Subject: Air-powered pillar jib manipulator for concrete blocks

We build lifting aids and sell them through dealers to block yards and builders' merchants. They ask for a floor-mounted, hand-guided pneumatic manipulator: a pillar, a jib and a block clamp. One person should take blocks off a pallet and stack them on a lorry without carrying them. We expect to sell 200 a year.

It must lift 100 kg at a reach of 3.3 m from the pillar's axis, on 7 bar air (8 at most), and also work as close as 1.5 m. It must go all the way round without winding up its air line. Blocks are 350 to 400 mm wide and 250 mm high. The lowest has its top 800 mm above the floor; the highest is set down on a stack of 1,400 mm. Expect 300 blocks a shift, under a roof but in grit and damp.

The operator should move the load with a steady push of about 50 N, and the arms should stay where he leaves them. The load must stay up and gripped if a hose bursts or the air fails, and nobody may be able to release a hanging block. We work to EN 14238 and EN ISO 4414. There is no electricity at many of these places, so please use none.

Dealers put the machine up with a fork truck and hand tools, so keep it under 250 kg. Their drilling template has eight M20 anchors on a 380 mm circle. Air arrives through a 7.2 mm profile quick coupling, and our air fittings at the inlet are G1/2.

Dealers will pay us about €6,500, which has to leave us a margin. How you make it, and who supplies what, is up to you.

The designer's answer:

**1. What 100 kg at 3.3 m asks of the floor**

I allow 44 kg for the clamp. Block and clamp at full reach give 144 × 9.81 × 3.40 = 4.8 kN m. The arms add about 1.0, so the pillar sees 5.8 kN m, from any side. The worst anchor pulls 4 × 5.8 / (8 × 0.38) = 7.6 kN. A 200 × 6 mm tube carries the moment at 5.8 kN m / 172,000 mm³ = 34 MPa, or about 50 beside its hand hole; S235 yields at 235. It stands on a 15 mm flange with four gussets.

**2. Two swinging arms and one boom**

A single long jib with a trolley would sweep the whole yard and need a rail. An 1,860 mm arm with an elbow folds instead: at 140° the hook comes in to about 1.20 m. Beyond the elbow, a 1,230 mm boom tilts to lift. The tilt costs reach: with an 1,800 mm arm, the hook would get no further than 3.25 m at the lowest block.

A parallelogram would keep the clamp upright, but it needs a second bar and more pins. The clamp hangs plumb from a ball-jointed rod end at no such cost, and the price decides for that. The load can swing, so the operator steadies it by a handle.

**3. A main swivel that moves at 50 N**

The two main bearings work 190 mm apart, so each takes about 5.8 / 0.19 = 31 kN. Plain bushes at a friction of 0.1 would drag with 2 × 31 kN × 0.1 × 0.04 m = 248 N m, or 73 N at the hook. That exceeds the push allowed, and the support wheels of section 4 would only bring it down to about the limit. Taper roller bearings 30216 and 30214 roll freely and have static ratings over 100 kN.

They sit in a cartridge that is set on the bench and held by eight M10 screws. If the spindle took everything, its 70 mm hub seat would see 5.8 kN m / 33,700 mm³ = 172 MPa, before the notches of its shoulder and keyway. C45 yields at about 300.

**4. A light arm that doesn't sag**

A 90 × 4 mm square tube alone is strong enough, at 5.8 kN m / 36,000 mm³ = 161 MPa of S355's 355, but its end would tilt by about 1° and drop the hook another 28 mm. A deeper box would be stiffer, but it would leave the whole moment to the spindle. I add a 340 mm upright and a 45 × 3 mm brace at 12.9°. The upright's foot leans on the pillar through two polyamide wheels, which relieve the spindle. Eccentric studs with 1 mm throw set the wheels to touch.

**5. An elbow that stays put**

The elbow carries 2.3 kN m. Two 32008 taper bearings, 130 mm over their cones, take 18 kN each. The frame grips the pin above and below the arm, with 2.3 kN m / 0.243 m = 9.5 kN at each place. At the pin's 40 mm seat this gives 9.5 kN × 92 mm / 6,280 mm³ = 139 MPa, so the pin is 42CrMo4, which yields at about 650 when quenched and tempered.

When the arm is folded under load, its twist would make the elbow drift with an estimated 24 N m. A sprung phenolic collar drags with 2π × 660 N × 0.24 × 0.03 m = 30 N m. The operator feels 20 N of that at the hook.

**6. Lifting from below**

The cylinder stands at the frame's foot and pushes the boom 838 mm from its pivot. Its 400 mm stroke moves the boom from −26° to +30°, and the hook by 1,165 mm.

The top is the worst place, because the lever there shrinks to 320 mm. Load, clamp and boom make 1.54 kN m, so the push needed is 4.8 kN, or about 5.0 with the hoses and the cylinder's own weight. A 100 mm bore gives 5.5 kN at 7 bar. The next size down, 80 mm, gives 3.5 kN and fails.

The boom is 50 × 4 mm tube: 1.41 kN × 392 mm / 9,500 mm³ = 58 MPa at the cylinder's lugs.

**7. One cylinder for two jaws**

A cylinder on each jaw would need a link to close them evenly. Instead, one 63 mm cylinder drives a wedge between two rollers, so the jaws move together. The 6.5° flanks give an estimated 1.9 to 2.3 kN a jaw. At a rubber friction of 0.6, two jaws hold 2 × 1.9 × 0.6 = 2.3 kN against a block's 0.98.

Each jaw is 10 mm plate with 14 holes of 62 mm, which save 3.3 kg a jaw. A rest lands on the block 120 mm above the jaws' edge and sets the depth.

**8. Never letting go**

- Pilot-operated check valves sit directly on the lift and clamp cylinders, so a burst hose drops nothing. A manual release lowers the load without air.
- The swivel bolt floats by 5 mm. Only when the block stands does a spring sink it and press a valve that passes the signal to open.
- A hand lever returns to the middle when it is let go, and the lift stops.

**9. Air to the clamp**

An 8 mm hose rises in the pillar to a rotary union under the hollow spindle, so the swing is endless. It runs on through the arm, the elbow frame's diagonal and the boom. Two 8 mm hoses and a 4 mm pilot line leave the tip in a loop. The clamp's yaw stops at ±155°, so they can't wind up.

The union is reached through an upright slot, 140 × 80 mm with round ends. Stress at its edge reverses with each full swing.

**10. Processes for 200 a year**

Castings would not repay their patterns. Square tube is sawn and coped, plates are cut flat, and the round parts at the joints are turned. Welding distorts, so bores that must line up are finished afterwards. Bearings, cylinders, valves and rod ends are catalogue parts that dealers can stock.

**Making**

- Square tubes (S355): saw, mitre or cope, drill hose holes and vents.
- Lugs, ears and end plates: laser-cut with small holes; ream each pair in line after welding.
- Clamp head and jaws (S355): laser-cut and bend.
- Spindle, elbow pin, housing: turn, then grind the seats in one holding.
- Hub, elbow sleeve and lower eye: bore after welding.
- Swivel housing and pedestal (aluminium): machine and anodise.
- Weldments: blast and paint with seats masked.

**Assembly**

1. Build the cartridge with bearings, spindle, seal and union.
2. Anchor the pillar, lower the cartridge in and screw it down; fit the air set.
3. Fit the elbow's bearings and seals in the arm, lower it on the spindle, fit its nut and the wheels.
4. Slide the frame over the elbow, screw the pin in from below, lock it and set the drag collar.
5. Pin the boom, then the lift cylinder.
6. Build the clamp on a bench, hang it empty, set the wheels to touch and draw in the hoses.
7. Test for leaks, try the release interlock and proof-load at full reach.

Service needs a grease gun at two nipples, a spanner for the wheels and circlip pliers for the pins.

**Check against the brief**

- 100 kg on 7 bar: to be tested. About 5.0 kN is needed of 5.5 at the top, so friction and pressure losses have to fit in 9%. If they don't, the bore must grow to 125 mm.
- 8 bar at most: met, cylinders and valves are rated for 10.
- Reach 3.3 m: met at the heights asked for, with 3.25 + 0.06 = 3.31 m at the lowest block and 3.33 m on the stack. Near level it is 3,396 mm, at the top of the lift 3.23 m. The 60 mm that the swing arm has beyond 1,800 cost about 2% more moment on the pillar.
- Work at 1.5 m: met, 1.20 m.
- Lowest block top 800 mm: met, 713. Stack of 1,400 mm: met, a 250 mm block's underside reaches 1,628.
- Blocks 350 to 400 mm: met, the pads open from 332 to 428.
- All-round swing, anchors (eight 22 mm holes on 380 mm), coupling (profile 7.2, on G1/2), no electricity: met.
- 50 N push: to be tested.
- Arms stay put: elbow to be tested. Missed at the main swivel, which has no brake and relies on a plumb pillar. It needs a sprung drag like the elbow's, worked out so that the push stays within 50 N.
- Holding and release: provided for in the circuit and to be tested, but missed at one point: the bleed screw on the clamp cylinder's check valve can still free a hanging block. That screw must give way to a hand bleed on the cylinder that empties only through a second valve, pressed by the sunk swivel bolt; the valve's place and its hose have to be worked out. A fitter can then empty the cylinder without air, but only once the block stands. Grip on wet blocks is also to be tested.
- 300 blocks a shift, grit and damp: seals, grease and paint serve this; life to be tested, first at the pillar's slot (estimated below 130 MPa). Reversed, that is a range of up to 260, so fatigue has to be worked out before release, there and at the notches of the spindle and elbow pin. If the slot falls short, the tube needs a thicker wall.
- EN 14238, EN ISO 4414: to be assessed.
- Under 250 kg: met on an estimate of 200 to 220 kg; to be weighed.
- Fork truck and hand tools: met, the joints made on site are screwed, pinned or clipped, and the arm need only clear the spindle's top at 1,938 mm.
- Price: not costed; parts and hours have to be priced against the €6,500. Stock tube, flat-cut plates, a single boom and one clamp cylinder serve it.

One weakness stays: if a block slips out in mid-air, the cylinder's trapped pressure throws the clamp up by an estimated 0.2 to 0.5 m. An oil damper beside the lift cylinder must slow that rise; its size has to be worked out, and its drag comes out of the lift's 9%.

The model that follows doesn't yet have the damper, the interlocked bleed or the swivel's drag. All three must be in it before release: someone could be hurt without them.

design.py (build123d, millimetres) builds the pieces and their assembly, and ends with product, the parts list, where each made piece names the folder of its shop programs. Its other words: bodies: what moves as one, the first standing still; joins: how the copies of a body hold; joints: a tree, each at 0 in the pose drawn; stops: copies that meet at the end of a range; loops: pins that close a linkage; followers: pushed along until they touch; springs: their two ends; cables: drawn only; order: each copy with the way it comes from, and how far; show: about six seconds of the product at work; stands: false if it is held, hung or bolted down; mounted: what a wall, door or bench holds; carries: the load of its use; yearly: how many are made in a year; spec: the ratings, loads, sizes and flows of such a product; drives: what moves each axis; tools: tool points with their payload. Part 1 of 4:

FILE: design.py
"""Pneumatic pillar jib manipulator with a block clamp: 100 kg at 3.3 m, on 7 bar air."""

import math

from build123d import *


# ---------------------------------------------------------------- pose, ratings, fits
ELBOW_POSE = -45  # elbow frame against the swing arm
BOOM_POSE = 23  # boom above the level
YAW_POSE = 23  # clamp against the boom
ELBOW_SWING, YAW_SWING = 140, 155  # each way from straight to a stop
PAYLOAD = 100  # kg
AIR_BAR, AIR_BAR_MOST = 7, 8  # as the regulator is set, and the most that the works' air gives
RUN_FIT = 0.04  # comes off a pin that turns
SLIP_FIT = 0.03  # comes off a shaft that is pushed in
PRESS_FIT = 0.02  # goes on a bearing's shaft seat, m5
CONE_FIT = 0.02  # comes off the seat of a bearing's cone that slides as it is set, g6
CUP_FIT = 0.03  # comes off the bore for a bearing's cup, N7
WELD_GAP = 0.2  # root gap of a coped or notched joint
LEAD_IN = 1
G18, G14, G38, G12 = (9.73, 0.907), (13.16, 1.337), (16.66, 1.337), (20.96, 1.814)  # ISO 228 pipe threads: diameter, pitch
CLEARANCE = {4: 4.5, 5: 5.5, 6: 6.6, 8: 9, 10: 11, 16: 17}  # ISO 273 holes
COUNTERBORE = {6: 11, 8: 14, 10: 18}
VENT, BRACE_VENT, BAR_VENT = 5, 60, 150  # a hole in each closed hollow of a weldment, and where it lies
FLAT_LAND = 3  # round collar left under a head's spanner flats

# ---------------------------------------------------------------- pillar
PILLAR_H, PILLAR_D = 1800, 200
PILLAR_WALL = 6
FLANGE_D, FLANGE_T = 440, 15
FLANGE_DRAIN = 60
ANCHORS, ANCHOR_PCD, ANCHOR_HOLE = 8, 380, 22  # for M20 anchors
GUSSETS, GUSSET_W, GUSSET_H, GUSSET_T, GUSSET_TOE = 4, 88, 245, 8, 10
NECK_L, NECK_WALL, NECK_SEAT = 260, 10, 182  # the pillar's turned top, on which the arm's rollers run
ROOT_FACE = 2  # the neck's ends are bevelled at 45 degrees to this land; their butt welds go right through and fill the bevels
RING_T, RING_SPIGOT = 30, 5
RING_SCREWS, RING_PCD, RING_THREAD, RING_TAP, RING_DRILL = 8, 172, 10, 19, 24
RING_SCREW_L = 50
HOUSING_HEAD = 60
HOUSING_D, HOUSING_BORE, HOUSING_TAIL, HOUSING_PILOT = 145, 115, 150, 30
HOUSING_FLOOR = 15  # the upper bearing's shoulder above the head's underside
NIPPLE_THREAD, NIPPLE_TAP, NIPPLE_Z, GREASE_SIDE = (8, 1), 9, 42, 90  # DIN 71412 grease nipple, between seal and upper bearing
AIR_SIDE, AIR_Z, AIR_ENTRY_Z = 80, 1000, 1150  # the air set stands behind the pillar
AIR_PAD = (80, 40, 8)
AIR_SCREW, AIR_SCREW_PITCH = 5, 36
HAND_HOLE, HAND_HOLE_Z = (140, 80), 1330  # an upright slot behind the pillar, to reach the rotary union and its hose
COVER_T, COVER_H, COVER_WRAP, COVER_SCREW, COVER_SCREW_PITCH = 2, 190, 80, 5, 166
HOUSING_Z = PILLAR_H - HOUSING_HEAD
RING_Z = HOUSING_Z - RING_T
NECK_Z = RING_Z - NECK_L
PIPE_L = NECK_Z - FLANGE_T
RING_SCREW_SEAT = RING_SCREW_L - 1.5 * RING_THREAD
NECK_SPIGOT_D, RING_SPIGOT_D = PILLAR_D - 2 * PILLAR_WALL - 1, NECK_SEAT - 3 * SLIP_FIT
COVER_HOLES = [-COVER_SCREW_PITCH / 2, COVER_SCREW_PITCH / 2]
AIR_HOLES = [(-AIR_SCREW_PITCH / 2, 0), (AIR_SCREW_PITCH / 2, 0)]

# ---------------------------------------------------------------- main swivel
# ISO 355 taper roller bearings: bore, outside, width, cone, cup, corner, roller, rollers, race angle, roller angle, apex, roller's distance
BEARING_30216 = (80, 140, 28.25, 26, 22, 2, 14.1, 21, 16, 14.2, -203, 224.3)
BEARING_30214 = (70, 125, 26.25, 24, 21, 1.5, 12.9, 20, 16, 14.15, -180, 199.5)
BEARING_32008 = (40, 68, 19, 19, 14.5, 1, 6.6, 22, 13.86, 12.36, -114.3, 126.2)
MAIN_SEAL = (100, 140, 13)  # DIN 3760
MAIN_SPAN = 190  # over both cones
COLLAR_H, SPINDLE_SEAT, SPINDLE_WAIST, SPINDLE_BORE, PORT_DEPTH = 20, 30, 76, 19.5, 13
RELIEF_W, RELIEF_DEEP = 4, 1.5  # behind a thread
LOWER_NUT, TOP_NUT = (70, 92, 18), (60, 80, 17)  # slotted lock nuts: thread, outside, height
NUT_PITCH = 2
KEY = (20, 12, 80)  # DIN 6885 A
KEY_IN_SHAFT, KEY_IN_HUB, KEYWAY = 7.5, 4.9, 19.96  # P9 in the shaft
SPINDLE_Z = HOUSING_Z + HOUSING_FLOOR + BEARING_30216[2]
LOWER_CUP_Z = SPINDLE_Z - MAIN_SPAN + BEARING_30214[2]
HOUSING_SEATS = (BEARING_30216[1] - CUP_FIT, BEARING_30214[1] - CUP_FIT)

# ---------------------------------------------------------------- swing arm
ARM_L, ARM_TOP = 1860, 1900
HUB_D, HUB_L = 100, 115
HUB_BORE = 70
CHORD, BRACE, FRAME = (90, 4), (45, 3), (50, 4)  # square hollow sections: side, wall
UPRIGHT_X, UPRIGHT_L = 225, 340
BRACE_FOOT, BRACE_KINK = 26, 1545  # its middle above the upright's foot; where it runs on level
YOKE_T = 15
FOOT_NOTCH, TONGUE_PLAY = 8, 1  # the yoke's tongue lies in a notch in the upright's foot and closes it, welded all round
ROLLER_D, ROLLER_W, ROLLER_SPREAD = 70, 45, 22  # polyamide wheels on ball bearings: 65 MPa at most on the neck
STUD_THROW = 1  # a wheel's journal lies off its stud's shank: turned until the wheel just touches, clamp empty
STUD_SHANK, STUD_THREAD, STUD_TAIL = 20, (16, 1.5), 30
STUD_COLLAR, STUD_COLLAR_H, STUD_NOSE, STUD_FLATS, STUD_FLATS_H = 30, 3, 13, 14, 8
YOKE_GAP, YOKE_LOBE = 3, 30
SLEEVE_D, SLEEVE_L, SLEEVE_PROUD = 90, 148, 4
SLEEVE_SEAT = 28  # from each end to the circlip behind a cup
BORE_CLIP, BORE_CLIP_T, BORE_CLIP_SLOT = 71, 2.5, 2.65  # DIN 472 68: groove, thickness, groove's width
STOP_T, STOP_NOSE, STOP_SHOULDER, STOP_TAIL = 12, 52, 78, 100  # behind the elbow's axis
CHORD_ENTRY, CHORD_EXIT = 135, 1510  # hose holes
HUB_Z = SPINDLE_Z + COLLAR_H
SPINDLE_TOP = COLLAR_H + HUB_L + TOP_NUT[2] + 3
SPINDLE_END = -MAIN_SPAN - LOWER_NUT[2] - 4
HUB_SEAT_END, LOWER_SEAT_END = COLLAR_H + HUB_L - 2, 2 - MAIN_SPAN
SPINDLE_THREADS = [(TOP_NUT[0], HUB_SEAT_END + RELIEF_W, SPINDLE_TOP), (LOWER_NUT[0], SPINDLE_END, LOWER_SEAT_END - RELIEF_W)]
SPINDLE_FITS = (BEARING_30216[0] + PRESS_FIT, BEARING_30214[0] + PRESS_FIT, HUB_BORE - SLIP_FIT)
KEY_Z = COLLAR_H + HUB_L / 2
CHORD_Z = ARM_TOP - CHORD[0] / 2
UPRIGHT_Z = ARM_TOP - CHORD[0] - UPRIGHT_L
BRACE_START = (UPRIGHT_X + CHORD[0] / 2, UPRIGHT_Z + BRACE_FOOT)
BRACE_END = (BRACE_KINK, ARM_TOP - CHORD[0] - BRACE[0] / 2)
BRACE_L = math.dist(BRACE_START, BRACE_END)
BRACE_SLOPE = math.degrees(math.atan2(BRACE_END[1] - BRACE_START[1], BRACE_END[0] - BRACE_START[0]))
CHORD_FROM, CHORD_TO = 25, ARM_L - 12  # its sawn ends, before they are coped
CHORD_COPES = (102, 92)  # hole saws for the hub and the sleeve
COPE_CENTRES = ((HUB_D - CHORD_COPES[0]) / 2 + WELD_GAP, ARM_L - (SLEEVE_D - CHORD_COPES[1]) / 2 - WELD_GAP)
BRACE_END_L = ARM_L - BRACE_KINK
BRACE_END_TO = BRACE_END_L - SLEEVE_D / 3
SLEEVE_CUP = BEARING_32008[1] - CUP_FIT
GROOVE_FLANK = SLEEVE_SEAT + BORE_CLIP_T
SLEEVE_GROOVES = [(GROOVE_FLANK - BORE_CLIP_SLOT, GROOVE_FLANK), (SLEEVE_L - GROOVE_FLANK, SLEEVE_L - GROOVE_FLANK + BORE_CLIP_SLOT)]
ROLLER_R = (PILLAR_D + ROLLER_D) / 2 + 0.1  # on the paint
ROLLERS = [(ROLLER_R * math.cos(math.radians(a)), ROLLER_R * math.sin(math.radians(a))) for a in (-ROLLER_SPREAD, ROLLER_SPREAD)]
STUD_TURNS = (-90 - ROLLER_SPREAD, 90 + ROLLER_SPREAD)  # in the middle of their throw
STUD_HOLES = [(x + STUD_THROW * math.cos(math.radians(a)), y + STUD_THROW * math.sin(math.radians(a))) for (x, y), a in zip(ROLLERS, STUD_TURNS)]
SLEEVE_Z = ARM_TOP + SLEEVE_PROUD - SLEEVE_L

# ---------------------------------------------------------------- elbow frame: x from the elbow's axis, z from the floor
KNUCKLE_BACK, KNUCKLE_FRONT, KNUCKLE_GAP = 28, 75, 2
KNUCKLE_BORE, KNUCKLE_BORE_L, ELBOW_THREAD = 32, 20, (24, 2)
LOCK_SCREW, LOCK_SCREW_L, LOCK_SCREW_Z = 8, 12, 10
EYE_D, EYE_Z, LOW_BAR_Z = 60, 1648, 1674
EYE_BORE, EYE_FLOAT, LOW_BAR_FROM = 48, 2.5, 19  # the eye floats along the pin, so the frame's welding doesn't set the bearings
EYE_SEAT, EYE_RELIEF = 50, 53  # above its seat the eye clears the pin
POST_X, POST_FOOT, POST_TOP, POST_CAP_T = 258, 1646, 2126, 4
DIAGONAL_SLOPE = 32.5
DIAGONAL_ENTRY, DIAGONAL_EXIT = 85, 235  # hose holes
BOSS_D, BOSS_L, PIVOT_Z = 46, 46, 2100
RAM_FOOT = (336, 1648)
LUG_T, LUG_R, LUG_GAP, FOOT_LUG_H = 8, 20, 26, 48
ELBOW_PIN_HEAD, ELBOW_PIN_HEAD_H, ELBOW_PIN_FLATS = 55, 14, 46
ELBOW_SEAL = (EYE_BORE, 68, 8)  # DIN 3760
# A slit collar, pegged under the sleeve, drags on the eye with 30 N m; folded and loaded, the elbow would drift with 24
DRAG_D, DRAG_T, DRAG_SLIT, DRAG_EARS, DRAG_FILLET = 92, 15, 8, (32, 61), 4
DRAG_SCREW, DRAG_SCREW_L, DRAG_SCREW_Y = 6, 45, 53
DRAG_DISC = (12.5, 6.2, 0.7, 0.77)  # DIN 2093 A: outside, bore, thickness, height at 660 N
PEG_D, PEG_L, PEG_THREAD, PEG_THREAD_L = 8, 16, 6, 11  # ISO 7379 shoulder screw
PEG_R, PEG_TAP, PEG_DRILL, PEG_PLAY = 39.5, 13, 16, 2  # the collar floats on it
PEG_LOBE, PEG_LOBE_FILLET = 18, 20  # the collar runs on round the peg's slot
KNUCKLE_Z = ARM_TOP + SLEEVE_PROUD + KNUCKLE_GAP
EYE_L = SLEEVE_Z - EYE_FLOAT - EYE_Z
POST_BACK, POST_FRONT = POST_X - FRAME[0] / 2, POST_X + FRAME[0] / 2
PIVOT = (POST_FRONT + BOSS_D / 2, PIVOT_Z)
DIAGONAL_X = FRAME[0] / 2 / math.sin(math.radians(DIAGONAL_SLOPE)) - KNUCKLE_BACK  # where its middle meets the knuckle
DIAGONAL_L = (POST_BACK - DIAGONAL_X) / math.cos(math.radians(DIAGONAL_SLOPE))
CONE_INSET = SLEEVE_SEAT - BEARING_32008[2]
UPPER_SPACER_L = CONE_INSET + KNUCKLE_GAP
SPACER_BORE = BEARING_32008[0] + 0.2
ELBOW_PIN_Z = EYE_Z - EYE_FLOAT
ELBOW_SHOULDER = SLEEVE_Z + CONE_INSET - ELBOW_PIN_Z
ELBOW_SHANK = KNUCKLE_Z - ELBOW_PIN_Z - 2
ELBOW_SPIGOT = KNUCKLE_Z - ELBOW_PIN_Z + KNUCKLE_BORE_L - 3
ELBOW_TIP = KNUCKLE_Z - ELBOW_PIN_Z + FRAME[0] - 3
ELBOW_FITS = (EYE_BORE - SLIP_FIT, BEARING_32008[0] - CONE_FIT, KNUCKLE_BORE - SLIP_FIT)
ELBOW_WAIST = (39, SLEEVE_Z + SLEEVE_SEAT + 2 - ELBOW_PIN_Z, SLEEVE_Z + SLEEVE_L - SLEEVE_SEAT - 2 - ELBOW_PIN_Z)  # between the seats

# ---------------------------------------------------------------- boom: x from its pivot
BOOM_L, BOOM_SETBACK = 1230, 48  # pin to pin; from a pin to the tube's end
FORK_T, FORK_R, FORK_L, FORK_TAIL = 8, 20, 115, 28
ROD_PIN = (838, -54)
ROD_LUG_R, ROD_LUG_FOOT = 18, 60
BOOM_ENTRY, BOOM_BRANCH, BOOM_EXIT = 100, 330, 1125  # hose holes
GUIDE_D, GUIDE_SEAT, GUIDE_LEG, GUIDE_DIP, GUIDE_BEND, GUIDE_REACH, GUIDE_EYE, GUIDE_WRAP = 8, 30, 80, 16, 15, 125, 15, 290
PIN_D, ROLLER_PIN_D = 20, 17
CIRCLIP = {20: (19, 1.2, 4, 2.6), 17: (16.2, 1, 3.8, 2.3)}  # DIN 471: groove, thickness, lug, width
PIN_PLAY, PIN_END = 0.5, 3.5  # at each end; lugs are welded in pairs on a distance piece
BUSH_SEAT, BUSH_L, BUSH_FLANGE, BUSH_LIP = 23, 16.5, 30, 1.5  # ISO 3547 flanged bush
SMALL_GROMMET, LARGE_GROMMET = (16, 12, 21), (25, 19, 31)  # hole, bore, flange
ROD_END_H, ROD_END_W, ROD_END_THREAD = 77, 25, (20, 1.5)  # ISO 12240-4 rod end
TIP_SPACER_D, TIP_SPACER_BORE = 25, 20.5
TIP_SPACER_L = (FRAME[0] - ROD_END_W) / 2 - PIN_PLAY
LUG_GRIP, FORK_GRIP = LUG_GAP + 2 * LUG_T, FRAME[0] + 2 * FORK_T

# ---------------------------------------------------------------- lift cylinder: z from its foot pin
# Its stroke brings the jaws' edge down to 600 above the floor: a pallet is worked on a stand or a lorry's bed, 400 high or more
RAM_BORE, RAM_STROKE, RAM_ROD = 100, 400, 25
RAM_BARREL, RAM_CAP_D, RAM_CAP, RAM_BODY, RAM_EYE = 107, 122, 40, 538, 36
RAM_NOSE, RAM_THREAD_L, JAM_NUT = 36, 40, 10
RAM_SHORTEST = RAM_EYE + RAM_BODY + RAM_NOSE + JAM_NUT + ROD_END_H

# ---------------------------------------------------------------- clamp: z from the top of its head, jaws at +y and -y
CAP_D, CAP_TOP_D, CAP_H, CAP_RIM = 74, 34, 42, 12
CAP_SCREWS, CAP_PCD, CAP_SCREW, CAP_SCREW_SEAT, CAP_SPIGOT = 4, 58, 6, 9, 4
THRUST = (20, 35, 10)  # ISO 104 bearing 51104
THRUST_Z, THRUST_SEAT, THRUST_ROOM = 26, 6, 38  # the bearing's seat above the cap's underside, its length, the bore below it
SWIVEL_SHOULDER, SWIVEL_SHOULDER_H, SWIVEL_HEAD, SWIVEL_HEAD_H, SWIVEL_ENGAGED = 26, 24, 34, 16, 28
# Set down, the hanger goes slack and a spring sinks the swivel bolt; its cone presses the valve that lets the jaws open
SWIVEL_FLOAT, SWIVEL_CONE, SWIVEL_CONE_H = 5, 30, 9
SLACK_WIRE, SLACK_D, SLACK_COILS, SLACK_FREE = 3.5, 34.5, 3, 39  # 260 N, and 170 when sunk; the empty clamp weighs 430
FEELER_D, FEELER_TRAVEL, FEELER_THREAD, FEELER_NOSE, FEELER_Z = 6, 4, (12, 1), 14, 13  # the set-down valve's plunger and nose
STOP_PIN, STOP_PIN_L, STOP_PIN_SEAT, STOP_SCREW, STOP_SCREW_L = 8, 16, 11.5, 8, 20  # they end the clamp's yaw
CROSS_PIN, CROSS_PIN_L, CROSS_PIN_Z = 6, 30, 17  # ISO 8752, above the foot of the hanger's eye
GRIP_BORE, GRIP_STROKE, GRIP_ROD, GRIP_THREAD, GRIP_THREAD_L, GRIP_NOSE = 63, 100, 20, (16, 1.5), 32, 37  # ISO 15552 cylinder
GRIP_SIDE, GRIP_BODY, GRIP_CAP, GRIP_SQUARE, GRIP_COLLAR, GRIP_SCREW = 75, 221, 40, 56.5, 45, 8
SWIVEL_H, SWIVEL_SINK = 45, 9
CAP_TAP, CAP_DRILL = 15, 20
CLIP_SCREW, CLIP_AT, CLIP_TAP = 5, (8, 10), 10
PEDESTAL_D, PEDESTAL_H = 96, 130
PEDESTAL_SPIGOT, PEDESTAL_PILOT, PEDESTAL_VENT_Z = (60, 18), 25, 98
HEAD_L, HEAD_W, HEAD_H = 320, 280, 95
HEAD_T, HEAD_BEND = 5, 10
TAB_L, TAB_H = 42, 45  # the handle's seats
END_PLATE_T, END_PLATE_X, END_PLATE_LOBE = 6, 150, 20
HANDLE_D, HANDLE_WALL, HANDLE_W, HANDLE_TOP, HANDLE_FOOT, HANDLE_BEND = 20, 2, 380, 112, -85, 80
JAW_PIVOT = (125, -122)
JAW_W, JAW_OUT, JAW_EDGE, JAW_T, JAW_SLANT, JAW_BEND = 480, 202, -428, 10, 25, 25
JAW_SHUT, JAW_SWING = 2.5, 10.34  # shut empty, the skirts lean in this far; the springs open them from 332 to 428 between the pads
JAW_NECK, JAW_NECK_L, JAW_CORNER = 294, 16, 6
JAW_HOLE, JAW_PITCH, JAW_ROW, JAW_COLUMNS, JAW_MARGIN = 62, 90, 94, 5, 52  # the margin runs from the bend to a row
HINGE_D, HINGE_WALL, HINGE_L, HINGE_SEAT = 33.7, 6, 295.5, 20
EAR_PIN, EAR_R, EAR_T, EAR_GAP, EAR_BACK, EAR_TOE = (-89, 78), 17, 8, 22, (-42, -10), 45  # from the jaw's pivot
RIB_EYE, RIB_R, RIB_HOLE, RIB_X, RIB_TOE, TOE_DEPTH = (-30, 52), 11, 7, 90, 115, 4  # toes run out thin, and their welds are ground
JAW_ROLLER_D, JAW_ROLLER_W = 40, 21  # NUTR 17 X track roller
WEDGE_D, WEDGE_L = 45, 155
WEDGE_SLOPE = 6.5  # grips blocks of 350 to 420 mm with 2.3 to 1.9 kN a jaw
WEDGE_TAP, WEDGE_DRILL, WEDGE_BUSH = 35, 40, (50, 20)  # ISO 3547 plain bush: seat, length
SPRING_WIRE, SPRING_D, SPRING_COILS, SPRING_FREE = 2.5, 20, 32, 113  # tension springs that open the jaws
PAD_L, PAD_H, PAD_T, PAD_INSET, PAD_HOLE, BACKING_T = 470, 42, 8, 2, 8, 5  # rubber, bonded to a steel strip
PAD_SCREW, PAD_SCREW_L, PAD_SCREW_HEAD, PAD_SCREW_H, PAD_SCREW_END = 6, 16, 13.44, 22, 222  # ISO 10642
REST_DEPTH, REST_W, REST_T, REST_BEND, REST_TOP = 120, 40, 6, 9, -45  # lands on the block, this far above the jaws' edge
REST_SCREW, REST_SCREWS = 6, (-57, -83)
VALVE_T, VALVE_W, VALVE_BACK, VALVE_FRONT, VALVE_LEVER, VALVE_THROW = 26, 40, 42, 60, (49, 12), 15
VALVE_WORK, VALVE_EXHAUST, VALVE_SCREW = 12, 22.5, 4  # ports each side of the middle
VALVE_HOLES = [(-24, 13), (34, -13)]
PILOTED_END, PILOT_PORT = 54, 44  # the clamp valve, each side of its middle
LIFT_VALVE_AT, CLAMP_VALVE_AT = (-110, 20), (-100, -43)
GRIP_VALVE_AT = (30, 95)  # behind the pedestal, within the handle's bow
HOSE, PILOT_HOSE = 8, 4

CAP_DROP = ROD_END_H + JAM_NUT + SWIVEL_FLOAT + BUSH_LIP + CAP_H  # from the tip pin to the swivel housing
CLAMP_DROP = CAP_DROP + SWIVEL_H + GRIP_BODY + PEDESTAL_H
BOLT_Z = THRUST_Z - THRUST[2]  # the swivel bolt's shoulder above the cap's underside
SWIVEL_SHANK = CAP_H + BUSH_LIP + SWIVEL_FLOAT - BOLT_Z  # up to the jam nut
SWIVEL_TIP = SWIVEL_SHANK + JAM_NUT + SWIVEL_ENGAGED
SWIVEL_RELIEF = (17.6, SWIVEL_SHANK - 4, SWIVEL_SHANK - 1)
SWIVEL_RIM = -SWIVEL_SHOULDER_H - SWIVEL_HEAD_H  # where the cone begins
STOP_PIN_Z, CROSS_HOLE_Z = SWIVEL_RIM + SWIVEL_HEAD_H / 2, SWIVEL_SHANK + JAM_NUT + CROSS_PIN_Z
STOP_SCREW_Z = SWIVEL_H + BOLT_Z + STOP_PIN_Z
CONE_TAN = math.tan(math.radians(SWIVEL_CONE))
FEELER_X = SWIVEL_HEAD / 2 - (SWIVEL_H + BOLT_Z + SWIVEL_RIM - FEELER_Z) * CONE_TAN + FEELER_D / 2 * math.hypot(1, CONE_TAN)  # its ball lies on the cone
SLANT_COS, SLANT_SIN = math.cos(math.radians(JAW_SLANT)), math.sin(math.radians(JAW_SLANT))
JAW_REACH = JAW_OUT - JAW_T - JAW_PIVOT[0]
KNEE_DROP = (JAW_REACH * SLANT_COS - HINGE_D / 2) / SLANT_SIN  # the shoulder lies tangent on the hinge tube
KNEE_SETBACK = JAW_BEND * math.tan(math.radians(JAW_SLANT / 2))
SKIRT_H = JAW_PIVOT[1] - KNEE_DROP - JAW_EDGE - KNEE_SETBACK
SHOULDER_H = JAW_REACH * SLANT_SIN + KNEE_DROP * SLANT_COS - KNEE_SETBACK
LOW_ROW = SKIRT_H - JAW_MARGIN - JAW_ROW
PAD_SCREWS = [(x, PAD_SCREW_H) for x in (-PAD_SCREW_END, *[JAW_PITCH * (k - (JAW_COLUMNS - 2) / 2) for k in range(JAW_COLUMNS - 1)], PAD_SCREW_END)]
EAR_GRIP, JAW_GRIP = EAR_GAP + 2 * EAR_T, 2 * (END_PLATE_X + END_PLATE_T)
SHUT_COS, SHUT_SIN = math.cos(math.radians(JAW_SHUT)), math.sin(math.radians(JAW_SHUT))
JAW_ROLLER, SPRING_EYE = [(JAW_PIVOT[0] + y * SHUT_COS + z * SHUT_SIN, JAW_PIVOT[1] - y * SHUT_SIN + z * SHUT_COS) for y, z in (EAR_PIN, RIB_EYE)]
HOOK_R = SPRING_D / 2 - SPRING_WIRE
SPRING_L = 2 * SPRING_EYE[0] - RIB_HOLE - math.sqrt(4 * HOOK_R**2 - EAR_T**2) + SPRING_D  # over its hooks, which bear on the rims of the ribs' eyes
WEDGE_Z, WEDGE_FIT = PEDESTAL_H - GRIP_NOSE - GRIP_STROKE, WEDGE_D - RUN_FIT
WEDGE_TAN = math.tan(math.radians(WEDGE_SLOPE))
WEDGE_TOP = JAW_ROLLER[0] - JAW_ROLLER_D / 2 * math.hypot(1, WEDGE_TAN) + (WEDGE_Z - JAW_ROLLER[1]) * WEDGE_TAN  # its flank lies on the roller
WEDGE_FLANK = [(WEDGE_TOP, 0), (WEDGE_TOP - WEDGE_L * WEDGE_TAN, -WEDGE_L)]

UP, DOWN = (Align.CENTER, Align.CENTER, Align.MIN), (Align.CENTER, Align.CENTER, Align.MAX)
X, Y, Z = Vector(1, 0, 0), Vector(0, 1, 0), Vector(0, 0, 1)


def at(origin, z=Z, x=None):
    """A place with its z axis, and if it matters its x axis, along given ways."""
    return Plane(origin=origin, x_dir=x, z_dir=z).location


def polar(r, degrees, z=0):
    return Vector(r * math.cos(math.radians(degrees)), r * math.sin(math.radians(degrees)), z)


def circle_of(count, pcd, start=0):
    return [tuple(polar(pcd / 2, start + 360 * k / count))[:2] for k in range(count)]


def square_of(side):
    return [(x * side / 2, y * side / 2) for x, y in ((1, 1), (-1, 1), (-1, -1), (1, -1))]


def rims(part, *corners):
    """The circular edges about z at these (diameter, z)."""
    round_edges = part.edges().filter_by(GeomType.CIRCLE)
    return [e for e in round_edges if any(abs(e.radius - d / 2) < 0.002 and (e.arc_center - Vector(0, 0, z)).length < 0.002 for d, z in corners)]


def stepped(*steps):
    """Half section of a turned piece, from its steps (diameter, from z, to z)."""
    with BuildSketch(Plane.XZ) as section:
        for d, z0, z1 in steps:
            with Locations((d / 4, (z0 + z1) / 2)):
                Rectangle(d / 2, abs(z1 - z0))
    return section.sketch


def hollow_bar(section, x0, x1, start=0, end=0):
    """Square hollow section along x, its ends sawn at these angles about y."""
    side, wall = section
    with BuildPart() as bar:
        with BuildSketch(Plane.YZ.offset(x0 - side)):
            RectangleRounded(side, side, 2 * wall)
            RectangleRounded(side - 2 * wall, side - 2 * wall, wall, mode=Mode.SUBTRACT)
        extrude(amount=x1 - x0 + 2 * side)
        split(bisect_by=Plane((x0, 0, 0), z_dir=(1, 0, -math.tan(math.radians(start)))), keep=Keep.TOP)
        split(bisect_by=Plane((x1, 0, 0), z_dir=(1, 0, -math.tan(math.radians(end)))), keep=Keep.BOTTOM)
    return bar.part


def tangent_point(point, centre, r, side):
    """Where a line from the point touches the circle; side is 1 or -1."""
    way = math.atan2(point[1] - centre[1], point[0] - centre[0]) + side * math.acos(r / math.dist(point, centre))
    return (centre[0] + r * math.cos(way), centre[1] + r * math.sin(way))


def lug_outline(r, left, right):
    """A round nose about the origin that runs out tangent to the two corners of its foot."""
    with BuildSketch() as lug:
        Circle(r)
        Polygon(left, right, tangent_point(right, (0, 0), r, 1), tangent_point(left, (0, 0), r, -1), align=None)
    return lug.sketch


# ================================================================ pillar
ANCHOR_HOLES = circle_of(ANCHORS, ANCHOR_PCD, 180 / ANCHORS)
RING_HOLES = circle_of(RING_SCREWS, RING_PCD, 180 / RING_SCREWS)


def make_base_flange():
    with BuildPart() as flange:
        Cylinder(FLANGE_D / 2, FLANGE_T, align=UP)
        Hole(FLANGE_DRAIN / 2)
        with Locations(*ANCHOR_HOLES):
            Hole(ANCHOR_HOLE / 2)
    return flange.part


def make_gusset():
    with BuildPart() as gusset:
        with BuildSketch():  # the inner corner is sniped for the pillar's own weld
            Polygon((GUSSET_TOE, 0), (GUSSET_W, 0), (GUSSET_W, GUSSET_TOE), (GUSSET_T / 2, GUSSET_H), (0, GUSSET_H), (0, GUSSET_TOE), align=None)
        extrude(amount=GUSSET_T)
    return gusset.part


def make_pillar():
    with BuildPart() as pillar:
        with BuildSketch():
            Circle(PILLAR_D / 2)
            Circle(PILLAR_D / 2 - PILLAR_WALL, mode=Mode.SUBTRACT)
        extrude(amount=PIPE_L)
        with Locations(at((PILLAR_D / 2, 0, AIR_ENTRY_Z - FLANGE_T), X)):
            Hole(SMALL_GROMMET[0] / 2, 2 * PILLAR_WALL)
        crown = Plane((PILLAR_D / 2, 0, HAND_HOLE_Z - FLANGE_T), x_dir=Z, z_dir=X)
        with BuildSketch(crown):
            SlotOverall(*HAND_HOLE)
        extrude(amount=-PILLAR_D / 4, mode=Mode.SUBTRACT)
        with Locations(crown):
            with Locations(*[(z, 0) for z in COVER_HOLES]):
                Hole(COVER_SCREW / 2, 2 * PILLAR_WALL)
    return pillar.part


def make_pillar_cover():
    with BuildPart() as cover:
        extrude(bend_section((0, 0), PILLAR_D / 2, COVER_T, -COVER_WRAP / 2, COVER_WRAP), COVER_H / 2, both=True)
        with Locations(*[at((PILLAR_D / 2, 0, z), X) for z in COVER_HOLES]):
            Hole(CLEARANCE[COVER_SCREW] / 2, 2 * COVER_T)
    return cover.part


def make_pillar_neck():
    with BuildPart() as neck:
        revolve(stepped((PILLAR_D, 0, NECK_L), (NECK_SPIGOT_D, -RING_SPIGOT, 0)), Axis.Z)
        Hole(PILLAR_D / 2 - NECK_WALL)
        with Locations((0, 0, NECK_L)):
            Hole(NECK_SEAT / 2, 2 * RING_SPIGOT)
        chamfer(rims(neck, (NECK_SEAT, NECK_L), (NECK_SPIGOT_D, -RING_SPIGOT)), LEAD_IN / 2)
        chamfer(rims(neck, (PILLAR_D, NECK_L)), (PILLAR_D - NECK_SEAT) / 2 - ROOT_FACE)
        chamfer(rims(neck, (PILLAR_D, 0)), PILLAR_WALL - ROOT_FACE)
    return neck.part


def make_pillar_ring():
    with BuildPart() as ring:
        revolve(stepped((PILLAR_D, 0, RING_T), (RING_SPIGOT_D, -RING_SPIGOT, 0)), Axis.Z)
        Hole(HOUSING_D / 2)
        chamfer(rims(ring, (PILLAR_D, RING_T), (HOUSING_D, RING_T), (RING_SPIGOT_D, -RING_SPIGOT)), LEAD_IN)
        with Locations(*[(x, y, RING_T) for x, y in RING_HOLES]):
            Hole(RING_THREAD / 2, RING_TAP)
            Hole((RING_THREAD - 1.5) / 2, RING_DRILL)
    return ring.part


def make_bearing_housing():
    pilot, tail, lower = HOUSING_D - 3 * SLIP_FIT, HOUSING_D - 2, LOWER_CUP_Z - HOUSING_Z
    top_seat, low_seat = HOUSING_SEATS
    with BuildPart() as housing:
        revolve(stepped((PILLAR_D, 0, HOUSING_HEAD), (pilot, -HOUSING_PILOT, 0), (tail, -HOUSING_TAIL, 0)), Axis.Z)
        with Locations((0, 0, -HOUSING_PILOT)):
            Cone(tail / 2, pilot / 2, 3 * LEAD_IN, align=DOWN)
        seats = stepped((top_seat, HOUSING_FLOOR, HOUSING_HEAD), (HOUSING_BORE, lower, HOUSING_FLOOR), (low_seat, -HOUSING_TAIL, lower))
        revolve(seats, Axis.Z, mode=Mode.SUBTRACT)
        chamfer(rims(housing, (PILLAR_D, 0), (PILLAR_D, HOUSING_HEAD), (top_seat, HOUSING_HEAD), (tail, -HOUSING_TAIL), (low_seat, -HOUSING_TAIL)), LEAD_IN)
        with Locations(*[(x, y, HOUSING_HEAD) for x, y in RING_HOLES]):
            CounterBoreHole(CLEARANCE[RING_THREAD] / 2, COUNTERBORE[RING_THREAD] / 2, HOUSING_HEAD - RING_SCREW_SEAT, HOUSING_HEAD)
        with Locations(at(polar(PILLAR_D / 2, GREASE_SIDE, NIPPLE_Z), polar(1, GREASE_SIDE))):
            CounterBoreHole((NIPPLE_THREAD[0] - NIPPLE_THREAD[1]) / 2, NIPPLE_THREAD[0] / 2, NIPPLE_TAP, PILLAR_D / 2)
    return housing.part


def make_air_pad():
    with BuildPart() as pad:
        with BuildSketch():
            RectangleRounded(AIR_PAD[0], AIR_PAD[1], 4)
        extrude(amount=AIR_PAD[2])
        with Locations(*AIR_HOLES):
            Hole(AIR_SCREW / 2)
    return pad.part


def make_spindle():
    upper, lower, hub = SPINDLE_FITS
    with BuildPart() as spindle:
        section = stepped(
            SPINDLE_THREADS[0],
            (TOP_NUT[0] - 2 * RELIEF_DEEP, HUB_SEAT_END, HUB_SEAT_END + RELIEF_W),
            (hub, COLLAR_H, HUB_SEAT_END),
            (MAIN_SEAL[0], 0, COLLAR_H),
            (upper, -SPINDLE_SEAT, 0),
            (SPINDLE_WAIST, SPINDLE_SEAT - MAIN_SPAN, -SPINDLE_SEAT),
            (lower, LOWER_SEAT_END, SPINDLE_SEAT - MAIN_SPAN),
            (LOWER_NUT[0] - 2 * RELIEF_DEEP, LOWER_SEAT_END - RELIEF_W, LOWER_SEAT_END),
            SPINDLE_THREADS[1],
        )
        revolve(section, Axis.Z)
        chamfer(rims(spindle, (TOP_NUT[0], SPINDLE_TOP), (LOWER_NUT[0], SPINDLE_END), (MAIN_SEAL[0], COLLAR_H)), 1.5 * LEAD_IN)
        chamfer(rims(spindle, (hub, HUB_SEAT_END), (upper, -SPINDLE_SEAT)), LEAD_IN)
        Hole(SPINDLE_BORE / 2)  # the air's way up
        with Locations((0, 0, SPINDLE_TOP), (0, 0, SPINDLE_END)):
            Cylinder(G12[0] / 2, 2 * PORT_DEPTH, mode=Mode.SUBTRACT)
        with BuildSketch(Plane((KEY_IN_SHAFT - HUB_BORE / 2, 0, KEY_Z), x_dir=Z, z_dir=-X)):
            SlotOverall(KEY[2], KEYWAY)
        extrude(amount=KEY[1], mode=Mode.SUBTRACT)
    return spindle.part


# ================================================================ swing arm
def make_hub():
    with BuildPart() as hub:
        Cylinder(HUB_D / 2, HUB_L, align=UP)
        Hole(HUB_BORE / 2)
        chamfer(rims(hub, (HUB_BORE, 0), (HUB_BORE, HUB_L), (HUB_D, 0)), LEAD_IN)
        chamfer(rims(hub, (HUB_D, HUB_L)), 3 * LEAD_IN)
        Box(HUB_BORE / 2 + KEY_IN_HUB, KEY[0], HUB_L, align=(Align.MIN, Align.CENTER, Align.MIN), mode=Mode.SUBTRACT)
    return hub.part


def make_chord():
    side, wall = CHORD
    with BuildPart() as chord:
        add(hollow_bar(CHORD, CHORD_FROM, CHORD_TO))
        for x, d in zip(COPE_CENTRES, CHORD_COPES):
            with Locations((x, 0)):
                Hole(d / 2)
        with Locations((CHORD_ENTRY, 0, side / 2), at((CHORD_EXIT, side / 2, 0), Y)):
            Hole(SMALL_GROMMET[0] / 2, 2 * wall)
    return chord.part


def make_upright():
    """From its foot; the notched wall, at +z, faces the pillar."""
    with BuildPart() as upright:
        add(hollow_bar(CHORD, 0, UPRIGHT_L))
        with Locations((0, 0, CHORD[0] / 2)):
            Box(YOKE_T, CHORD[0], FOOT_NOTCH, align=(Align.MIN, Align.CENTER, Align.MAX), mode=Mode.SUBTRACT)
    return upright.part


def make_brace():
    with BuildPart() as brace:
        add(hollow_bar(BRACE, 0, BRACE_L, BRACE_SLOPE, BRACE_SLOPE / 2))
        with Locations(at((BRACE_VENT, 0, -BRACE[0] / 2), -Z)):
            Hole(VENT / 2, 2 * BRACE[1])
    return brace.part


def make_brace_end():
    with BuildPart() as bar:
        add(hollow_bar(BRACE, 0, BRACE_END_TO, -BRACE_SLOPE / 2))
        with Locations((BRACE_END_L, 0)):
            Hole(SLEEVE_D / 2 + WELD_GAP)
    return bar.part


def make_roller_yoke():
    side, wall = CHORD
    root, half = UPRIGHT_X - side / 2, side / 2 - wall - TONGUE_PLAY
    near, far = STUD_HOLES
    with BuildPart() as yoke:
        with BuildSketch():
            with Locations(near, far):
                Circle(YOKE_LOBE)
            flank = [tangent_point((0, 0), near, YOKE_LOBE, 1), near, tangent_point((root, -half), near, YOKE_LOBE, -1), (root, -half), (UPRIGHT_X, -half)]
            Polygon((0, 0), *flank, *[(x, -y) for x, y in reversed(flank)], align=None)
            with Locations((UPRIGHT_X, 0)):
                RectangleRounded(2 * half, 2 * half, wall)
                Circle(VENT / 2, mode=Mode.SUBTRACT)
            Circle(PILLAR_D / 2 + YOKE_GAP, mode=Mode.SUBTRACT)
            with Locations(near, far):
                Circle(STUD_SHANK / 2, mode=Mode.SUBTRACT)
        extrude(amount=YOKE_T)
    return yoke.part


STUD_GROOVE = STUD_COLLAR_H + ROLLER_W + 0.2
STUD_TOP = STUD_GROOVE + STUD_NOSE
STUD_RELIEF = (STUD_THREAD[0] - 2.4, -2 - YOKE_T, 1 - YOKE_T)


def make_roller_stud():
    """About the wheel's journal, from the underside of its collar; the shank lies off centre along x."""
    journal, shank, (groove, clip) = PIN_D - SLIP_FIT, STUD_SHANK - SLIP_FIT, CIRCLIP[PIN_D][:2]
    with BuildPart() as tail:
        revolve(stepped((STUD_THREAD[0], -STUD_TAIL, STUD_RELIEF[1]), STUD_RELIEF, (shank, STUD_RELIEF[2], 0)), Axis.Z)
        chamfer(rims(tail, (STUD_THREAD[0], -STUD_TAIL), (shank, STUD_RELIEF[2])), LEAD_IN)
    with BuildPart() as stud:
        slot_end = STUD_GROOVE + clip + 0.1
        revolve(stepped((STUD_COLLAR, 0, STUD_COLLAR_H), (journal, 0, STUD_GROOVE), (groove, 0, slot_end), (journal, slot_end, STUD_TOP)), Axis.Z)
        chamfer(rims(stud, (journal, STUD_TOP)), LEAD_IN)
        with Locations((STUD_THROW, 0)):
            add(tail.part)
        with Locations((0, 0, STUD_TOP)):
            with GridLocations(0, 2 * STUD_FLATS, 1, 2):
                Box(PIN_D, STUD_FLATS, STUD_FLATS_H, align=DOWN, mode=Mode.SUBTRACT)
    return stud.part


def make_elbow_sleeve():
    seat = SLEEVE_CUP
    with BuildPart() as sleeve:
        Cylinder(SLEEVE_D / 2, SLEEVE_L, align=UP)
        revolve(stepped((seat, 0, SLEEVE_L), *[(BORE_CLIP, *ends) for ends in SLEEVE_GROOVES]), Axis.Z, mode=Mode.SUBTRACT)
        chamfer(rims(sleeve, (seat, 0), (seat, SLEEVE_L), (SLEEVE_D, 0), (SLEEVE_D, SLEEVE_L)), LEAD_IN)
        with Locations(at((SLEEVE_D / 2, 0, SLEEVE_L / 2), X)):
            CounterBoreHole((NIPPLE_THREAD[0] - NIPPLE_THREAD[1]) / 2, NIPPLE_THREAD[0] / 2, NIPPLE_TAP, SLEEVE_D / 2)
        with Locations(at((-PEG_R, 0, 0), -Z)):
            CounterBoreHole((PEG_THREAD - 1) / 2, PEG_THREAD / 2, PEG_TAP, PEG_DRILL)
    return sleeve.part


def drag_outline():
    """The slit between its ears lies at +y, the peg's slot at -y."""
    wide, reach = DRAG_EARS
    with BuildSketch() as outline:
        Circle(DRAG_D / 2)
        Rectangle(wide, reach, align=(Align.CENTER, Align.MIN))
        fillet([v for v in outline.vertices() if DRAG_D / 4 < v.Y < DRAG_D / 2], DRAG_FILLET)
        with Locations((0, -PEG_R)):
            Circle(PEG_LOBE)
        fillet([v for v in outline.vertices() if v.Y < -DRAG_D / 4], PEG_LOBE_FILLET)
        Circle(EYE_D / 2, mode=Mode.SUBTRACT)
        Rectangle(DRAG_SLIT, reach, align=(Align.CENTER, Align.MIN), mode=Mode.SUBTRACT)
        with Locations((0, -PEG_R)):
            SlotCenterToCenter(2 * PEG_PLAY, PEG_D + 0.2, rotation=90, mode=Mode.SUBTRACT)
    return outline.sketch


def make_drag_collar():
    with BuildPart() as collar:
        extrude(drag_outline(), DRAG_T)
        with Locations(at((0, DRAG_SCREW_Y, DRAG_T / 2), X)):
            Hole(CLEARANCE[DRAG_SCREW] / 2)
    return collar.part


def make_elbow_stop():
    """Its flanks meet the top knuckle's sides at the ends of the elbow's swing."""
    fold = math.radians(180 - ELBOW_SWING)
    nose, wide = [(back * math.sin(fold) - FRAME[0] / 2) / math.cos(fold) for back in (STOP_NOSE, STOP_SHOULDER)]
    with BuildPart() as stop:
        with BuildSketch():
            Polygon((-STOP_NOSE, nose), (-STOP_SHOULDER, wide), (-STOP_TAIL, wide), (-STOP_TAIL, -wide), (-STOP_SHOULDER, -wide), (-STOP_NOSE, -nose), align=None)
        extrude(amount=STOP_T)
    return stop.part


# ================================================================ elbow frame
def make_top_knuckle():
    side = FRAME[0]
    with BuildPart() as knuckle:
        with Locations(((KNUCKLE_FRONT - KNUCKLE_BACK) / 2, 0)):
            Box(KNUCKLE_BACK + KNUCKLE_FRONT, side, side, align=UP)
        revolve(stepped((KNUCKLE_BORE, 0, KNUCKLE_BORE_L), (ELBOW_THREAD[0], 0, side)), Axis.Z, mode=Mode.SUBTRACT)
        chamfer(rims(knuckle, (KNUCKLE_BORE, 0)), LEAD_IN)
        with Locations(at((-KNUCKLE_BACK, 0, LOCK_SCREW_Z), -X)):
            Hole(LOCK_SCREW / 2, KNUCKLE_BACK)
    return knuckle.part


def make_lower_eye():
    with BuildPart() as eye:
        Cylinder(EYE_D / 2, EYE_L, align=UP)
        revolve(stepped((EYE_BORE, 0, EYE_L), (EYE_RELIEF, EYE_SEAT, EYE_L)), Axis.Z, mode=Mode.SUBTRACT)
        chamfer(rims(eye, (EYE_D, 0), (EYE_D, EYE_L), (EYE_BORE, 0), (EYE_RELIEF, EYE_L)), LEAD_IN)
    return eye.part


def make_middle_bar():
    with BuildPart() as bar:
        add(hollow_bar(FRAME, KNUCKLE_FRONT, POST_BACK))
        with Locations(at((BAR_VENT, 0, -FRAME[0] / 2), -Z)):
            Hole(VENT / 2, 2 * FRAME[1])
    return bar.part


def make_lower_bar():
    with BuildPart() as bar:
        add(hollow_bar(BRACE, LOW_BAR_FROM, POST_BACK))
        Hole(EYE_D / 2 + WELD_GAP)
        with Locations(at((BAR_VENT, 0, -BRACE[0] / 2), -Z)):
            Hole(VENT / 2, 2 * BRACE[1])
    return bar.part


def make_post():
    return hollow_bar(FRAME, 0, POST_TOP - POST_FOOT)


def make_post_cap():
    with BuildPart() as cap:
        with BuildSketch():
            RectangleRounded(FRAME[0] - FRAME[1], FRAME[0] - FRAME[1], 1.5 * FRAME[1])
        extrude(amount=POST_CAP_T)
    return cap.part


def make_diagonal():
    side, wall = FRAME
    with BuildPart() as bar:
        add(hollow_bar(FRAME, 0, DIAGONAL_L, DIAGONAL_SLOPE - 90, DIAGONAL_SLOPE))
        with Locations(at((DIAGONAL_ENTRY, side / 2, 0), Y), (DIAGONAL_EXIT, 0, side / 2)):
            Hole(SMALL_GROMMET[0] / 2, 2 * wall)
    return bar.part


def make_pivot_boss():
    with BuildPart() as boss:
        Cylinder(BOSS_D / 2, BOSS_L, align=UP)
        Hole(BUSH_SEAT / 2)
        chamfer(boss.edges().filter_by(GeomType.CIRCLE), LEAD_IN)
    return boss.part


def make_foot_lug():
    back = POST_FRONT - RAM_FOOT[0]
    with BuildPart() as lug:
        extrude(lug_outline(LUG_R, (back, FOOT_LUG_H), (back, 0)), LUG_T)
        Hole(PIN_D / 2)
    return lug.part


def make_elbow_pin():
    """From the top of its head; screwed into the top knuckle, its shoulder sets the bearings' preload."""
    (neck, seat, spigot), thread, (waist, low, high) = ELBOW_FITS, ELBOW_THREAD[0], ELBOW_WAIST
    with BuildPart() as pin:
        section = stepped(
            (ELBOW_PIN_HEAD, -ELBOW_PIN_HEAD_H, 0),
            (neck, 0, ELBOW_SHOULDER),
            (seat, ELBOW_SHOULDER, ELBOW_SHANK),
            (spigot, ELBOW_SHANK, ELBOW_SPIGOT),
            (thread - 2 * RELIEF_DEEP, ELBOW_SPIGOT, ELBOW_SPIGOT + RELIEF_W),
            (thread, ELBOW_SPIGOT + RELIEF_W, ELBOW_TIP),
        )
        revolve(section, Axis.Z)
        chamfer(rims(pin, (ELBOW_PIN_HEAD, -ELBOW_PIN_HEAD_H), (thread, ELBOW_TIP)), 1.5 * LEAD_IN)
        chamfer(rims(pin, (seat, ELBOW_SHANK), (spigot, ELBOW_SPIGOT)), LEAD_IN)
        chamfer(rims(pin, (neck, ELBOW_SHOULDER)), LEAD_IN)
        with BuildSketch(Plane.XZ):
            Polygon((seat / 2, low), (seat, low), (seat, high), (seat / 2, high), (waist / 2, high - 2), (waist / 2, low + 2), align=None)
        revolve(axis=Axis.Z, mode=Mode.SUBTRACT)
        with Locations((0, 0, -FLAT_LAND)):
            with GridLocations(0, 2 * ELBOW_PIN_FLATS, 1, 2):
                Box(ELBOW_PIN_HEAD, ELBOW_PIN_FLATS, ELBOW_PIN_HEAD_H, align=DOWN, mode=Mode.SUBTRACT)
    return pin.part


def spacer(d, bore, length):
    with BuildPart() as ring:
        Cylinder(d / 2, length, align=UP)
        Hole(bore / 2)
        chamfer(ring.edges().filter_by(GeomType.CIRCLE), LEAD_IN / 2)
    return ring.part


def make_upper_spacer():
    return spacer(ELBOW_SEAL[0], SPACER_BORE, UPPER_SPACER_L)


# ================================================================ boom
def make_boom():
    side, wall = FRAME
    with BuildPart() as boom:
        add(hollow_bar(FRAME, BOOM_SETBACK, BOOM_L - BOOM_SETBACK))
        with Locations((BOOM_ENTRY, 0, side / 2)):
            Hole(SMALL_GROMMET[0] / 2, 2 * wall)
        with Locations(at((BOOM_BRANCH, 0, -side / 2), -Z), (BOOM_EXIT, 0, side / 2)):
            Hole(LARGE_GROMMET[0] / 2, 2 * wall)
    return boom.part


def make_boom_fork():
    with BuildPart() as fork:
        extrude(lug_outline(FORK_R, (FORK_L, -FORK_TAIL / 2), (FORK_L, FORK_TAIL / 2)), FORK_T)
        Hole(PIN_D / 2)
    return fork.part


def make_rod_lug():
    rise = -ROD_PIN[1] - FRAME[0] / 2
    with BuildPart() as lug:
        extrude(lug_outline(ROD_LUG_R, (ROD_LUG_FOOT / 2, rise), (-ROD_LUG_FOOT / 2, rise)), LUG_T)
        Hole(PIN_D / 2)
    return lug.part


GUIDE_WAY = Vector(math.cos(math.radians(GUIDE_DIP)), 0, -math.sin(math.radians(GUIDE_DIP)))
GUIDE_CENTRE = Vector(GUIDE_LEG, GUIDE_EYE, -GUIDE_BEND) + GUIDE_WAY.cross(Y) * GUIDE_BEND + GUIDE_WAY * GUIDE_REACH


def make_hose_guide():
    """A rod that leaves the boom's back, dips towards the level and ends in an open eye."""
    with BuildPart() as guide:
        with BuildLine(Plane.XZ) as stem:
            leg = Line((0, 0), (GUIDE_LEG, 0))
            dip = JernArc(leg @ 1, leg % 1, GUIDE_BEND, -GUIDE_DIP)
            PolarLine(dip @ 1, GUIDE_REACH, -GUIDE_DIP)
        with BuildSketch(Plane.YZ):
            Circle(GUIDE_D / 2)
        sweep(path=stem.line)
        with BuildSketch(Plane(GUIDE_CENTRE - Y * GUIDE_EYE, z_dir=GUIDE_WAY)):
            Circle(GUIDE_D / 2)
        revolve(axis=Axis(GUIDE_CENTRE, GUIDE_WAY.cross(Y)), revolution_arc=GUIDE_WRAP)
    return guide.part


def clip_pin(d, grip):
    """A ground pin about its middle, with a DIN 471 groove each side of the grip."""
    groove, clip = CIRCLIP[d][:2]
    slot, inner = clip + 0.1, grip / 2 + PIN_PLAY
    with BuildPart() as pin:
        Cylinder((d - RUN_FIT) / 2, 2 * (inner + slot + PIN_END))
        chamfer(pin.edges().filter_by(GeomType.CIRCLE), LEAD_IN)
        with BuildSketch(Plane.XZ):
            with Locations((groove / 2, inner + slot / 2), (groove / 2, -inner - slot / 2)):
                Rectangle(d, slot, align=(Align.MIN, Align.CENTER))
        revolve(axis=Axis.Z, mode=Mode.SUBTRACT)
    return pin.part


def make_fork_pin():
    return clip_pin(PIN_D, FORK_GRIP)


def make_lug_pin():
    return clip_pin(PIN_D, LUG_GRIP)


def make_jaw_shaft():
    return clip_pin(PIN_D, JAW_GRIP)


def make_roller_pin():
    return clip_pin(ROLLER_PIN_D, EAR_GRIP)


def make_tip_spacer():
    return spacer(TIP_SPACER_D, TIP_SPACER_BORE, TIP_SPACER_L)


# ================================================================ clamp
CAP_HOLES, GRIP_HOLES = circle_of(CAP_SCREWS, CAP_PCD, 90 / CAP_SCREWS), square_of(GRIP_SQUARE)

def make_swivel_bolt():
    """From the shoulder that carries the thrust bearing. Of the two holes in its head, one takes the stop pin and one a pin spanner."""
    with BuildPart() as bolt:
        section = stepped(
            (SWIVEL_HEAD, SWIVEL_RIM, -SWIVEL_SHOULDER_H),
            (SWIVEL_SHOULDER, -SWIVEL_SHOULDER_H, 0),
            (PIN_D - RUN_FIT, 0, SWIVEL_RELIEF[1]),
            SWIVEL_RELIEF,
            (ROD_END_THREAD[0], SWIVEL_RELIEF[2], SWIVEL_TIP),
        )
        revolve(section, Axis.Z)
        with Locations((0, 0, SWIVEL_RIM)):
            Cone(SWIVEL_HEAD / 2 - SWIVEL_CONE_H * CONE_TAN, SWIVEL_HEAD / 2, SWIVEL_CONE_H, align=DOWN)
        chamfer(rims(bolt, (ROD_END_THREAD[0], SWIVEL_TIP)), 1.2 * LEAD_IN)
        with Locations(*[at((0, side * SWIVEL_HEAD / 2, STOP_PIN_Z), Y * side) for side in (1, -1)]):
            Hole(STOP_PIN / 2, STOP_PIN_SEAT)
        with Locations(at((0, 0, CROSS_HOLE_Z), X)):
            Hole(CROSS_PIN / 2)
    return bolt.part


def make_set_down_spring():
    return washer(SLACK_D - 2 * SLACK_WIRE, SLACK_D, SWIVEL_SHOULDER_H)


def make_swivel_cap():
    spigot, seat, pocket = GRIP_COLLAR - 3 * SLIP_FIT, BUSH_SEAT, THRUST[1] - CUP_FIT / 2
    with BuildPart() as cap:
        with BuildSketch(Plane.XZ):
            Polygon((0, -CAP_SPIGOT), (spigot / 2, -CAP_SPIGOT), (spigot / 2, 0), (CAP_D / 2, 0), (CAP_D / 2, CAP_RIM), (CAP_TOP_D / 2, CAP_H), (0, CAP_H), align=None)
        revolve(axis=Axis.Z)
        revolve(stepped((seat, 0, CAP_H), (pocket, 0, THRUST_Z), (THRUST_ROOM, -CAP_SPIGOT, THRUST_Z - THRUST_SEAT)), Axis.Z, mode=Mode.SUBTRACT)
        chamfer(rims(cap, (spigot, -CAP_SPIGOT), (THRUST_ROOM, -CAP_SPIGOT), (pocket, THRUST_Z - THRUST_SEAT), (CAP_D, 0)), LEAD_IN / 2)
        chamfer(rims(cap, (seat, CAP_H)), LEAD_IN)
        with Locations(*[(x, y, CAP_H) for x, y in CAP_HOLES]):
            CounterBoreHole(CLEARANCE[CAP_SCREW] / 2, COUNTERBORE[CAP_SCREW] / 2, CAP_H - CAP_SCREW_SEAT, CAP_H)
    return cap.part


def make_swivel_housing():
    with BuildPart() as housing:
        Box(GRIP_SIDE, GRIP_SIDE, SWIVEL_H, align=UP)
        Hole(GRIP_COLLAR / 2)  # takes the cylinder's rear collar below and the cap's spigot above
        chamfer(rims(housing, (GRIP_COLLAR, 0), (GRIP_COLLAR, SWIVEL_H)), LEAD_IN / 2)
        with Locations(*[(x, y, SWIVEL_H) for x, y in GRIP_HOLES]):
            CounterBoreHole(CLEARANCE[GRIP_SCREW] / 2, COUNTERBORE[GRIP_SCREW] / 2, SWIVEL_SINK)
        with Locations(*[(x, y, SWIVEL_H) for x, y in CAP_HOLES]):
            CounterBoreHole((CAP_SCREW - 1) / 2, CAP_SCREW / 2, CAP_TAP, CAP_DRILL)
        with Locations(at((CLIP_AT[0], -GRIP_SIDE / 2, CLIP_AT[1]), -Y)):
            CounterBoreHole((CLIP_SCREW - 0.8) / 2, CLIP_SCREW / 2, CLIP_TAP, GRIP_SIDE / 2)
        with Locations(at((0, GRIP_SIDE / 2, STOP_SCREW_Z), Y)):
            Hole(STOP_SCREW / 2, GRIP_SIDE / 2)
        with Locations(at((GRIP_SIDE / 2, 0, FEELER_Z), X)):
            Hole(FEELER_THREAD[0] / 2, GRIP_SIDE / 2)
    return housing.part


def make_pedestal():
    """Stands the clamp cylinder off the head; the wedge draws back into it, through a bush."""
    (spigot, deep), (seat, long) = PEDESTAL_SPIGOT, WEDGE_BUSH
    with BuildPart() as pedestal:
        revolve(stepped((PEDESTAL_D, 0, PEDESTAL_H), (spigot, -deep, 0)), Axis.Z)
        revolve(stepped((GRIP_COLLAR, 0, PEDESTAL_H), (WEDGE_D + 2, 0, PEDESTAL_H - PEDESTAL_PILOT), (seat, -deep, long - deep)), Axis.Z, mode=Mode.SUBTRACT)
        chamfer(rims(pedestal, (PEDESTAL_D, 0), (PEDESTAL_D, PEDESTAL_H), (GRIP_COLLAR, PEDESTAL_H), (seat, -deep), (spigot, -deep)), LEAD_IN)
        with Locations(*GRIP_HOLES):
            Hole(CLEARANCE[GRIP_SCREW] / 2)
        with Locations(at((0, PEDESTAL_D / 2, PEDESTAL_VENT_Z), Y)):
            Hole(VENT / 2, PEDESTAL_D / 2)
    return pedestal.part


LIFT_VALVE = at((*LIFT_VALVE_AT, 0), Z, Y)
GRIP_VALVE = at((*GRIP_VALVE_AT, 0), Z, X)
CLAMP_VALVE = at((CLAMP_VALVE_AT[0], -HEAD_W / 2, CLAMP_VALVE_AT[1]), -Y, -Z)
VALVE_SEATS = (LIFT_VALVE, GRIP_VALVE, CLAMP_VALVE)


def head_top():
    with BuildSketch() as top:
        Rectangle(HEAD_L, HEAD_W - 2 * (HEAD_T + HEAD_BEND))
        Circle(PEDESTAL_SPIGOT[0] / 2 + WELD_GAP, mode=Mode.SUBTRACT)
        with Locations(*GRIP_HOLES):
            Circle(CLEARANCE[GRIP_SCREW] / 2, mode=Mode.SUBTRACT)
    return top.sketch


def head_wall(tabs):
    """From the end of its bend, at y = 0, to its free edge."""
    high = HEAD_H - HEAD_T - HEAD_BEND
    with BuildSketch() as wall:
        Rectangle(HEAD_L, high, align=(Align.CENTER, Align.MIN))
        if tabs:
            with Locations((0, high - TAB_H)):
                Rectangle(HEAD_L + 2 * TAB_L, TAB_H, align=(Align.CENTER, Align.MIN))
            fillet([v for v in wall.vertices() if v.Y > 1], HEAD_T)
    return wall.sketch


def bend_section(centre, radius, thick, start, angle):
    with BuildSketch() as section:
        with BuildLine():
            inner = CenterArc(centre, radius, start, angle)
            outer = CenterArc(centre, radius + thick, start, angle)
            Line(inner @ 0, outer @ 0)
            Line(inner @ 1, outer @ 1)
        make_face()
    return section.sketch


def make_clamp_head():
    knee = HEAD_T + HEAD_BEND
    with BuildPart() as head:
        extrude(head_top(), HEAD_T, dir=-Z)
        for side in (1, -1):
            bend = bend_section((side * (HEAD_W / 2 - knee), -knee), HEAD_BEND, HEAD_T, 90, -90 * side)
            extrude(Plane.YZ * bend, HEAD_L / 2, both=True)
            extrude(Plane((0, side * HEAD_W / 2, -knee), x_dir=X * side, z_dir=Y * side) * head_wall(side > 0), HEAD_T, dir=-Y * side)
        with Locations(*[valve * Pos(x, y) for valve in VALVE_SEATS for x, y in VALVE_HOLES]):
            Hole(VALVE_SCREW / 2, HEAD_T)
    return head.part
